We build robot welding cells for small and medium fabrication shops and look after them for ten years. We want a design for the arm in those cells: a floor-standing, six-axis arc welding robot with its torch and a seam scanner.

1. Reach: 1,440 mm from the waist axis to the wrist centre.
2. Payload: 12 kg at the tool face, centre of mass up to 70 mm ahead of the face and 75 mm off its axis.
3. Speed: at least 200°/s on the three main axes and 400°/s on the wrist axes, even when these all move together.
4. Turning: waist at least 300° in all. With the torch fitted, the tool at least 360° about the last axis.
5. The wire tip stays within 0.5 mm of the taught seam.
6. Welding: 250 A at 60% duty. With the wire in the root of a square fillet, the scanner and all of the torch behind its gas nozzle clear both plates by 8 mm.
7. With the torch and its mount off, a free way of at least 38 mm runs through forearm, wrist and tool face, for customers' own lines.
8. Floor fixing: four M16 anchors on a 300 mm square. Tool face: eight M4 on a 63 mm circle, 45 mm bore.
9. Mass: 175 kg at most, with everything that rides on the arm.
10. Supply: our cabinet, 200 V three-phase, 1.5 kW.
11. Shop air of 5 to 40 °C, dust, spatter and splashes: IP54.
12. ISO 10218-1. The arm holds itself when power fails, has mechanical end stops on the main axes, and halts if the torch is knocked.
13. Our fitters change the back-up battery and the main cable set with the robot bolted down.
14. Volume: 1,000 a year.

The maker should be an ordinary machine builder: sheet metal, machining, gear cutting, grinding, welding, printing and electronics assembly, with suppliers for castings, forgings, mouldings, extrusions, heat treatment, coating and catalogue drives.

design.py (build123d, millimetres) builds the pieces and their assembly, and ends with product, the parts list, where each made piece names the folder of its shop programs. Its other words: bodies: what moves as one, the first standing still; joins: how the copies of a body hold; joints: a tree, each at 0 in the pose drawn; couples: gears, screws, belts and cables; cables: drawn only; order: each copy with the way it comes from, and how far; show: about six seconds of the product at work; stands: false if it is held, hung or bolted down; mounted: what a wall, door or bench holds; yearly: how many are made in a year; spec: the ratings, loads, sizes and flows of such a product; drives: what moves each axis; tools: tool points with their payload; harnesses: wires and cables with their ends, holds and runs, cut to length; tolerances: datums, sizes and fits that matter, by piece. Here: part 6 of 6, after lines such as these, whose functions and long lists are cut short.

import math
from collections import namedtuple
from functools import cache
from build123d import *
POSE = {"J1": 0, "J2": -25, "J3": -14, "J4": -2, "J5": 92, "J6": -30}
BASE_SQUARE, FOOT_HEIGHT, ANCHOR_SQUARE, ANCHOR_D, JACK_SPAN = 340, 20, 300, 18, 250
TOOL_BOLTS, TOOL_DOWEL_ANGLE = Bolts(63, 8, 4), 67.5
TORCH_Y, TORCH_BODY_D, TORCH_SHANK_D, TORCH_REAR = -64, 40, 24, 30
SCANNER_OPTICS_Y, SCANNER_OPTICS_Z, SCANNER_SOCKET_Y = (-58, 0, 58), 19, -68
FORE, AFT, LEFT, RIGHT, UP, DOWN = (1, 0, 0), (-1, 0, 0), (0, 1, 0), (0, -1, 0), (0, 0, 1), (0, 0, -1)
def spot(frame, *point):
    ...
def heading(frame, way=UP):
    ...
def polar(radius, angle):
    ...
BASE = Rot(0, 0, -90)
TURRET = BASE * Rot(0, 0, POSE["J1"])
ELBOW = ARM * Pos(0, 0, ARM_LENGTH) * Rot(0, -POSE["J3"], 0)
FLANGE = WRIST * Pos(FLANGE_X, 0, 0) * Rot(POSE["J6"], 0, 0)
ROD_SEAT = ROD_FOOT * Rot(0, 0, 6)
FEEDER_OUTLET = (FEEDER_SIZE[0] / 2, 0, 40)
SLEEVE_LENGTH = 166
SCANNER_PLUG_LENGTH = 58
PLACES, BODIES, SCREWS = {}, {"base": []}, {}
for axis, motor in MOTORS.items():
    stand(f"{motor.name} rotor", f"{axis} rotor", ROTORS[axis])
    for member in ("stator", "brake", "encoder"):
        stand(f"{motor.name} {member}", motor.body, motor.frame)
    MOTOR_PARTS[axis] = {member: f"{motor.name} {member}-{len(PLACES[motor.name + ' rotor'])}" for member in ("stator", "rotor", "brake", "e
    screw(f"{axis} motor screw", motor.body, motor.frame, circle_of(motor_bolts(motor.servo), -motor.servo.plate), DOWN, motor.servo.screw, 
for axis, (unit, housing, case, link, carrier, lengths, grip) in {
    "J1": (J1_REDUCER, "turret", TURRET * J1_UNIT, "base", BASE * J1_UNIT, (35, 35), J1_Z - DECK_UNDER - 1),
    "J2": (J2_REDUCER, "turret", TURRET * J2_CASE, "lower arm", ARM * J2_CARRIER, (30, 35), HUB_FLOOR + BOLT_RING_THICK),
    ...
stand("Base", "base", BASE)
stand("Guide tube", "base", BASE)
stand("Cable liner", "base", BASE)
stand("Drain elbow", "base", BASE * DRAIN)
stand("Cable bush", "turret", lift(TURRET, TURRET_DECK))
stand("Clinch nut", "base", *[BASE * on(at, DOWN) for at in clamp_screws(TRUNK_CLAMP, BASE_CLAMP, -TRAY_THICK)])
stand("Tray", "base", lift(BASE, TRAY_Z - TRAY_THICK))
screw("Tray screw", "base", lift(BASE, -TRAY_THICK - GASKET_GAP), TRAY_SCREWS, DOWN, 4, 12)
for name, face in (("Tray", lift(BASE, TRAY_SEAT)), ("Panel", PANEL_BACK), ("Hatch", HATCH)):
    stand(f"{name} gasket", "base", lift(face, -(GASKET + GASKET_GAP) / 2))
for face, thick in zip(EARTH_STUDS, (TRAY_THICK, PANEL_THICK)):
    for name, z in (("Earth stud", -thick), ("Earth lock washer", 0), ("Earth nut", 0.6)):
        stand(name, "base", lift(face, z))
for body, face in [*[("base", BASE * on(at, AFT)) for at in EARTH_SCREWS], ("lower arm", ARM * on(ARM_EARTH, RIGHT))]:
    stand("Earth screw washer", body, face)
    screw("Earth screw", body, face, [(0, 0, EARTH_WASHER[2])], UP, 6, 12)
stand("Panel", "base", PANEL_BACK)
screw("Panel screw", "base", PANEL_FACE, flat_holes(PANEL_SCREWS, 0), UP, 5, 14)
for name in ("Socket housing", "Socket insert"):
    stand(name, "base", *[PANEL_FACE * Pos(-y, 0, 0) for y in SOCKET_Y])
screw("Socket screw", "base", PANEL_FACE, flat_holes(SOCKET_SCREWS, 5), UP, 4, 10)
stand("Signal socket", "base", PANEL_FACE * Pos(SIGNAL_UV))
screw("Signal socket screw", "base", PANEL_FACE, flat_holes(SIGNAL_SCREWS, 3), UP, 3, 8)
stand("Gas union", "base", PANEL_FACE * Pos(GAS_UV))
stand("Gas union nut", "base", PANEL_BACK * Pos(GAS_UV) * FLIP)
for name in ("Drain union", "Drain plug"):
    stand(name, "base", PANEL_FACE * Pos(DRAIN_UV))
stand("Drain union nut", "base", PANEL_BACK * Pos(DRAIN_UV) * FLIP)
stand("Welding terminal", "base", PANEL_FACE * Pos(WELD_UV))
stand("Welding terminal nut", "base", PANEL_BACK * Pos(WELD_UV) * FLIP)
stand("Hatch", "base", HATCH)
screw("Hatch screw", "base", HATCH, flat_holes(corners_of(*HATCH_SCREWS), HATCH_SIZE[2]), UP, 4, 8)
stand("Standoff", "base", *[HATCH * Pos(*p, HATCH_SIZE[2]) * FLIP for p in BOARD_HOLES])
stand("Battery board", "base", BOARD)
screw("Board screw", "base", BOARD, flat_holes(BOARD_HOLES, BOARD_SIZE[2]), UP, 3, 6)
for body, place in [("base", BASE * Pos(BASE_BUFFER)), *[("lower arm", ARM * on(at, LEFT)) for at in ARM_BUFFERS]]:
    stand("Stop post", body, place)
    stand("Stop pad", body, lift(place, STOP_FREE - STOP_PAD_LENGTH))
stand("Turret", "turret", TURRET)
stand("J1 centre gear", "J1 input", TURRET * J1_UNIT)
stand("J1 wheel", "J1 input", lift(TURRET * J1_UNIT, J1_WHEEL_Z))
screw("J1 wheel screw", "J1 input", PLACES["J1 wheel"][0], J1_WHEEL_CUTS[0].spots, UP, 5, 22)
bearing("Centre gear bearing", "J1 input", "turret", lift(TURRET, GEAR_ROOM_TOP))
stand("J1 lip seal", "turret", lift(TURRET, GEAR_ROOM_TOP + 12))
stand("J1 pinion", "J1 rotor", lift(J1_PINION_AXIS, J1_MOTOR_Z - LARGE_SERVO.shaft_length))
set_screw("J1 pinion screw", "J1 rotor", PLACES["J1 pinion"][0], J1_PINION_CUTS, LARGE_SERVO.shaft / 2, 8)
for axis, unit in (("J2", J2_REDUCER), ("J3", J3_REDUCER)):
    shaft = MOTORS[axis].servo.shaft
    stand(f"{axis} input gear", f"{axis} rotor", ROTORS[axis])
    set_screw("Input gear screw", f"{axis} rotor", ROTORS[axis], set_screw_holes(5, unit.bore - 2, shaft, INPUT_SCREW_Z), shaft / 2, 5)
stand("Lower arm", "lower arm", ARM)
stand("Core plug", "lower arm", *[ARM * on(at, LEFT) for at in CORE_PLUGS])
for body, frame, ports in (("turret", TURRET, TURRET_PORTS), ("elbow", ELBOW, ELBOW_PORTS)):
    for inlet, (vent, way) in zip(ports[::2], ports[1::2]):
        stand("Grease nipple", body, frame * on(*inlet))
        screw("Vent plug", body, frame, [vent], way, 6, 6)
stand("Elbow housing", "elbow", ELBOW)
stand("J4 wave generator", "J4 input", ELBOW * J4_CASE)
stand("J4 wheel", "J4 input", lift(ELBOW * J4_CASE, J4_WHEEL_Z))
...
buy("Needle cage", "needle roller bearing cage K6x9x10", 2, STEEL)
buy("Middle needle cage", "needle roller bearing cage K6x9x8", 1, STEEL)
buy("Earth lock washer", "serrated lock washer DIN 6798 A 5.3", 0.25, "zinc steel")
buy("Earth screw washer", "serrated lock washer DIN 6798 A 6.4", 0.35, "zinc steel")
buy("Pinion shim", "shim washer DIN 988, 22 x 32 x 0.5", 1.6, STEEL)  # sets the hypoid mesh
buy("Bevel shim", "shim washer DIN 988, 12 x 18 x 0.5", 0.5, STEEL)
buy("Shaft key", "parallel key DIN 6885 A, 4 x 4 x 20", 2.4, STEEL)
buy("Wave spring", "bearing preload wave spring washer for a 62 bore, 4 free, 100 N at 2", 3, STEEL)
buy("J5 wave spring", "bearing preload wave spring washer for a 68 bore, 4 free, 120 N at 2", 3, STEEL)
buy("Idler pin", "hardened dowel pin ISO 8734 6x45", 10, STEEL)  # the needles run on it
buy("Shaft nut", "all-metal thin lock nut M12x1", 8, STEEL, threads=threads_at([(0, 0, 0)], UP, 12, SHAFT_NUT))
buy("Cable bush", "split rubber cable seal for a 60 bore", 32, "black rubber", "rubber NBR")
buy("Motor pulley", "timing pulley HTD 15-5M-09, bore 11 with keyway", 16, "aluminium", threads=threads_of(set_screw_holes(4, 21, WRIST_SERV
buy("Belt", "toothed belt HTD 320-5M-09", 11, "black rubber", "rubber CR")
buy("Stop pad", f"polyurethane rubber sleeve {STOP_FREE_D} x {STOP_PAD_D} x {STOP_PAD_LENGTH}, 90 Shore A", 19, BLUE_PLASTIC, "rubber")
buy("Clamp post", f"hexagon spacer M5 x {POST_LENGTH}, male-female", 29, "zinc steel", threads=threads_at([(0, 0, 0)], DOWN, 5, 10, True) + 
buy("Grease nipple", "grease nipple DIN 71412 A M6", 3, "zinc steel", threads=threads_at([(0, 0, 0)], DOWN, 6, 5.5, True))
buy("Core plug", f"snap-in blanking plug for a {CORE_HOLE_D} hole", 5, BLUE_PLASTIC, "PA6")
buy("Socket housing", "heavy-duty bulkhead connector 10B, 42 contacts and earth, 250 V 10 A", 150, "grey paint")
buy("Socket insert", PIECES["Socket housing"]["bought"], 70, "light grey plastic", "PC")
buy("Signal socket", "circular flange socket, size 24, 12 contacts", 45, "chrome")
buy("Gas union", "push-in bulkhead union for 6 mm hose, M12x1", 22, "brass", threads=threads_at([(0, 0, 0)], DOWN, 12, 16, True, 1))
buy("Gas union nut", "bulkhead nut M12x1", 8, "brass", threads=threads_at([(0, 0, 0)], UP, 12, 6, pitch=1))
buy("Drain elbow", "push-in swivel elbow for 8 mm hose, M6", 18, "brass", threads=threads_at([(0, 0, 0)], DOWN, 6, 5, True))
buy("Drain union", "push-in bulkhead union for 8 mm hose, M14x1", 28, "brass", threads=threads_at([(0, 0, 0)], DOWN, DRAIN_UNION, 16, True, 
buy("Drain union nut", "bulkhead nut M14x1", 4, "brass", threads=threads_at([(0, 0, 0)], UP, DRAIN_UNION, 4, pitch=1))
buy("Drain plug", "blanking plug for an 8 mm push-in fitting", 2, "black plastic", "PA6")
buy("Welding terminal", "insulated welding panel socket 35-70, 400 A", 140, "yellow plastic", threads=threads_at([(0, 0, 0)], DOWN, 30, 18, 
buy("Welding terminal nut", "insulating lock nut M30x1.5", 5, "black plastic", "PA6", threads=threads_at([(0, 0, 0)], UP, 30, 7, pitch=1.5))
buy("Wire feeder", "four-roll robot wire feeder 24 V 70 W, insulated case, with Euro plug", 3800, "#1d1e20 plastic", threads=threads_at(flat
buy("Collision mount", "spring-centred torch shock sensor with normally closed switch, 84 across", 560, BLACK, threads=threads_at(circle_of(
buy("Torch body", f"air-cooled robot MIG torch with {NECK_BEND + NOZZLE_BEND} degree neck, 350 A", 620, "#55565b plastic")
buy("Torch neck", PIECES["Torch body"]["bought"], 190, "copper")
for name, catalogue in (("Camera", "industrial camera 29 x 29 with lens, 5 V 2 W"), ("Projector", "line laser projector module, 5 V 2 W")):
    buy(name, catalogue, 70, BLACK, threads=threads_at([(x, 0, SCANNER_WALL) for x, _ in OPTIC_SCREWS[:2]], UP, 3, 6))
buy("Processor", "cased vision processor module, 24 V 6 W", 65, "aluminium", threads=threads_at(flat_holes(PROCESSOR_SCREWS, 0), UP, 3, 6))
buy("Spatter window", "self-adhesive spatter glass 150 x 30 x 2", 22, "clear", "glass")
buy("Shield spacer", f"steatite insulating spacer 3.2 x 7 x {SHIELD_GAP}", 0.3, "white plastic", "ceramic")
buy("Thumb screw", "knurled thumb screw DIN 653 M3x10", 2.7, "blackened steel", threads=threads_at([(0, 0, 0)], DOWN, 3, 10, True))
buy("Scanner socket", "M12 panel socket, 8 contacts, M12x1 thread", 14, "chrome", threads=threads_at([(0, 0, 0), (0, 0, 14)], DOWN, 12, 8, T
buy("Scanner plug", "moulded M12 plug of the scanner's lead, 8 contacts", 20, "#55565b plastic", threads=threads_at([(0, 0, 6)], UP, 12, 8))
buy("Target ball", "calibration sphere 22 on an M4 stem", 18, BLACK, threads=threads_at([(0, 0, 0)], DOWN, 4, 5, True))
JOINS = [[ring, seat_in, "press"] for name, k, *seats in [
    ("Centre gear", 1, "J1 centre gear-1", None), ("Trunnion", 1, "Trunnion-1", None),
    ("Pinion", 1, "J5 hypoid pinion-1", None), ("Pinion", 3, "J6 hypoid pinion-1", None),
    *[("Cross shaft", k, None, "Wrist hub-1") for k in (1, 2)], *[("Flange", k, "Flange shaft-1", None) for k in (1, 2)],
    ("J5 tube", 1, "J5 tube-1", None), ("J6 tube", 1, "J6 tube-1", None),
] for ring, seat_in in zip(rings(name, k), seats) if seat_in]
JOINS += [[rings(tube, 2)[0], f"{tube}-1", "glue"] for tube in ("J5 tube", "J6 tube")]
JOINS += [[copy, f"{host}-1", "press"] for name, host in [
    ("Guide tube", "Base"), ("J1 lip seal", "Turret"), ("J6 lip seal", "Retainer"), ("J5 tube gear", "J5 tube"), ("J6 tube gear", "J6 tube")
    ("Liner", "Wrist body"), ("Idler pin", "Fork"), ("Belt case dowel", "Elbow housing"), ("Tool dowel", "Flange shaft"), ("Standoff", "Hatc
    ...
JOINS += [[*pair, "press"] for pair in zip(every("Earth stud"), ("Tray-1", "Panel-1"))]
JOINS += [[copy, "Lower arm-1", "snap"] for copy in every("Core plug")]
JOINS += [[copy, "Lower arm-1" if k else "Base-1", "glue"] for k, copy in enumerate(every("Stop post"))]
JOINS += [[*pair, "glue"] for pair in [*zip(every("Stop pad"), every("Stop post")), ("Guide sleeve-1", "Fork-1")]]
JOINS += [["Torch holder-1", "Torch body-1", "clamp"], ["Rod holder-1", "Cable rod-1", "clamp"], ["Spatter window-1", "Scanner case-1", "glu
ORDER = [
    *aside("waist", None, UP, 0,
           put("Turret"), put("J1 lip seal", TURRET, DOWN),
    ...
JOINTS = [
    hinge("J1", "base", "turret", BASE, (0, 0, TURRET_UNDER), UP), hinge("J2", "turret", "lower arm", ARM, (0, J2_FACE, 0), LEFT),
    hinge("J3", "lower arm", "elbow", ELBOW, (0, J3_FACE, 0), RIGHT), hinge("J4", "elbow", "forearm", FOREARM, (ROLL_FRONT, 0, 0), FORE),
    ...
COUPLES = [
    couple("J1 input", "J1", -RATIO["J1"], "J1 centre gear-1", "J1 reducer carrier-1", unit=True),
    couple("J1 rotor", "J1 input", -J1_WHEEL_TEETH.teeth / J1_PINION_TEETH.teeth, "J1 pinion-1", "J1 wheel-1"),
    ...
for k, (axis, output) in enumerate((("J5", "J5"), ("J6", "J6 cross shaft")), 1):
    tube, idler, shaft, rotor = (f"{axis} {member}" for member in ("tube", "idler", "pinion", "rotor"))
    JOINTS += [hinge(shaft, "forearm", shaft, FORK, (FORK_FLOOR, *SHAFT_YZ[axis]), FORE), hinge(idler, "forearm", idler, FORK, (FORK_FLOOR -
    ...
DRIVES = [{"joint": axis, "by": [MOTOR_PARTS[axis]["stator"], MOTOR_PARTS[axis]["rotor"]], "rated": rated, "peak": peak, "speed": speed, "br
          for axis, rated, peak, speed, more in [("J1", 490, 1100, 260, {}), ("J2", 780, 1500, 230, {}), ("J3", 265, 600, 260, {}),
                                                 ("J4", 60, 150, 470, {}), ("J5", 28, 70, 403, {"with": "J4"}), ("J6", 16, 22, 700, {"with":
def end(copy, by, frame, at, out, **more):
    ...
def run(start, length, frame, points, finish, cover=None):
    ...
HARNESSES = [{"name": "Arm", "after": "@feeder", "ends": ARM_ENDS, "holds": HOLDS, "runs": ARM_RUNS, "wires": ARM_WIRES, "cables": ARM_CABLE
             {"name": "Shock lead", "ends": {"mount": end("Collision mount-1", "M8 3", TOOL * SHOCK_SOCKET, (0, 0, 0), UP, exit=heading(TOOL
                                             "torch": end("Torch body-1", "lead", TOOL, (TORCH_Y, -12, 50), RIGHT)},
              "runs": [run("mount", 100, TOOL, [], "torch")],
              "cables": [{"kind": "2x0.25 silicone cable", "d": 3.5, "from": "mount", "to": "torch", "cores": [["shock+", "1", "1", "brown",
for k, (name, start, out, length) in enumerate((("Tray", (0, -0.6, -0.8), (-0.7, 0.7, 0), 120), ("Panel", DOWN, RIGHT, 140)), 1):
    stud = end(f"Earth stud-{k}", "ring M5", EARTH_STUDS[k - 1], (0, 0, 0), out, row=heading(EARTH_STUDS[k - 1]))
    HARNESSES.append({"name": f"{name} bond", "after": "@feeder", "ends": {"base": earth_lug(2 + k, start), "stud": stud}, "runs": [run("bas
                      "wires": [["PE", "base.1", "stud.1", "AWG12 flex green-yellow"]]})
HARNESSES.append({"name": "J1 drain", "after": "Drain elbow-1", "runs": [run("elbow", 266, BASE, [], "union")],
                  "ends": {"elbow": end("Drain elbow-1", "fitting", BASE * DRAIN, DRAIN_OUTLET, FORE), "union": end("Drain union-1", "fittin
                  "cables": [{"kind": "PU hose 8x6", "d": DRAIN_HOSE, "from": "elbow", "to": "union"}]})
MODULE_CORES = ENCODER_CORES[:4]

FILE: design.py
LINK_CORES = [("24V", "red"), ("0V", "black"), ("TX+", "orange"), ("TX-", "white"), ("RX+", "green"), ("RX-", "grey")]

def scanner_lead(name, cores, y, far_end, length):
    near_end = end("Processor-1", f"JST GH {len(cores)}", PLACES["Processor"][0], (0, y, 14), UP, row=heading(IN_SCANNER, LEFT), keyed="lead length")
    return {"name": name, "after": "Scanner socket-1", "ends": {"processor": near_end, "far": far_end}, "runs": [run("processor", length, IN_SCANNER, [], "far", "twisted")],
            "wires": [[f"{name} {net}", f"processor.{k}", f"far.{k}", f"AWG28 {colour}", 0.5 * (k < 3)] for k, (net, colour) in enumerate(cores, 1)]}


for copy, y, plug_y, length in zip(("Camera-1", "Projector-1", "Camera-2"), SCANNER_OPTICS_Y, (-28, 6, 28), (65, 50, 50)):
    HARNESSES.append(scanner_lead(f"{copy} lead", MODULE_CORES, plug_y, end(copy, "JST GH 4", IN_SCANNER, (0, y, 28), AFT, row=heading(IN_SCANNER, LEFT)), length))
HARNESSES.append(scanner_lead("Socket lead", LINK_CORES, -43, end("Scanner socket-1", "lead", PLACES["Scanner socket"][0], (0, 0, -8), DOWN, pitch=1.3), 50))


def draped(body, frame, *points):
    return [[body, spot(frame, *p)] for p in points]


# The dress pack hangs from the cable rod. Its torch cable carries welding current, gas and wire; the scanner's lead is tied along it
# and drops from the elbow to the floor. Both are ready-made cables, drawn as they hang and not laid as harnesses
# The ranges are the bare arm's. While this tool and its two cables are fitted, the controller narrows them to 150 degrees each way on J4,
# 135 on J5 (the tool meets the fork at 137) and 210 on J6. The wire's conduit from the user's drum is left out
TORCH_CABLE = [(355, 4, 370), (470, 0, 400), (500, 18, 500), (507, 75, 520), (530, 120, 426), (596, 122, 258), (688, 88, 140), (704, 8, 118)]
BESIDE_IT = [(x + 7, y + 2, z + 8) for x, y, z in TORCH_CABLE]
SLEEVE_END = FEEDER * Pos(FEEDER_OUTLET) * Pos(SLEEVE_LENGTH, 0, 0)
CABLES = [
    {"d": 16, "finish": "black rubber", "through": [["elbow", spot(SLEEVE_END), heading(FEEDER, FORE)], *draped("elbow", ELBOW, *TORCH_CABLE[:6]), *draped("wrist", ELBOW, *TORCH_CABLE[6:]),
                                                    ["flange", spot(TOOL, TORCH_Y, 0, TORCH_REAR), heading(TOOL)]]},
    {"d": 4, "finish": "black rubber", "through": [*draped("elbow", ELBOW * ROD_SEAT, (436, 0, 311)), *draped("elbow", ELBOW, TORCH_CABLE[2])]},  # the cord that it hangs by
    {"d": 6, "finish": "black rubber", "through": [*draped("base", BASE, (-520, 420, 4), (-420, 400, 5), (-330, 375, 18), (-260, 330, 100), (-200, 277, 284)), *draped("turret", TURRET, (-200, 215, 600)),
                                                   *draped("elbow", ELBOW, (-40, 190, 10), (10, 236, 115), (10, 196, 241), (15, 94, 345), (70, 54, 406), (170, 39, 406), *BESIDE_IT[:6]),
                                                   *draped("wrist", ELBOW, *BESIDE_IT[6:]), *draped("flange", ELBOW, (740, -70, 48), (765, -105, 5)),
                                                   ["flange", spot(PLACES["Scanner plug"][0], 0, 0, SCANNER_PLUG_LENGTH), heading(PLACES["Scanner plug"][0], DOWN)]]},
]


def cable_tie(k, tail):
    """Round both cables at a point of the torch cable, with its tail left on."""
    along = Vector(TORCH_CABLE[k + 1]) - Vector(TORCH_CABLE[max(k - 1, 0)])
    frame = Plane((Vector(TORCH_CABLE[k]) + Vector(BESIDE_IT[k])) / 2, x_dir=along.cross(Vector(tail)).cross(along), z_dir=along).location
    return {"d": 2, "finish": "black plastic", "through": draped("elbow", ELBOW * frame, *[(*polar(13, 60 * n), n / 3) for n in range(7)], (Vector(tail).length, 0, 2))}


CABLES += [cable_tie(0, (0, 60, 50)), cable_tie(2, (0, -50, 0)), cable_tie(3, (0, 15, 30))]


def move(seconds, **angles):
    return {"move": {axis: angle - POSE[axis] for axis, angle in angles.items()}, "seconds": seconds}


product = {
    "name": "Six-axis arc welding robot with seam scanner",
    "yearly": 1000,
    "pieces": PIECES,
    "bodies": BODIES,
    "joins": JOINS,
    "joints": JOINTS,
    "couples": COUPLES,
    "drives": DRIVES,
    # The 12 kg are the flange's whole rating, of which torch and scanner take about 3
    "tools": [{"on": "Flange shaft-1", "at": spot(FLANGE), "payload_kg": 12}],
    "harnesses": HARNESSES,
    "cables": CABLES,
    "order": ORDER,
    "tolerances": {"together": [["Wrist hub", "Wrist body"]]},
    "show": [move(1, J1=-45, J2=0, J3=0, J4=0, J5=90, J6=45), move(1.3, J1=45, J6=-45),
             move(1.2, J1=20, J2=20, J3=-12, J4=-30, J5=46, J6=20), move(2, J1=-20, J4=30, J6=-20) | {"steady": True},
             move(1.2, J1=0, J2=-20, J3=-10, J4=0, J5=-62, J6=0), move(1.2, **POSE)],
    "stands": False,
    "mounted": ["Base-1"],
    # 150 kg for the arm, and 7 kg, an estimate, for feeder, torch and scanner
    # IP54: gaskets on tray, panel and hatch, a lipped bush round the sleeved harness over J1, and seals on every gear room
    "spec": {"grams": 157000, "volts": 200, "watts": 1500, "ip": 54, "mates": [["Flange shaft-1", f"PCD {TOOL_BOLTS.pcd}"], ["Base-1", f"holes {ANCHOR_SQUARE}"]]},
}
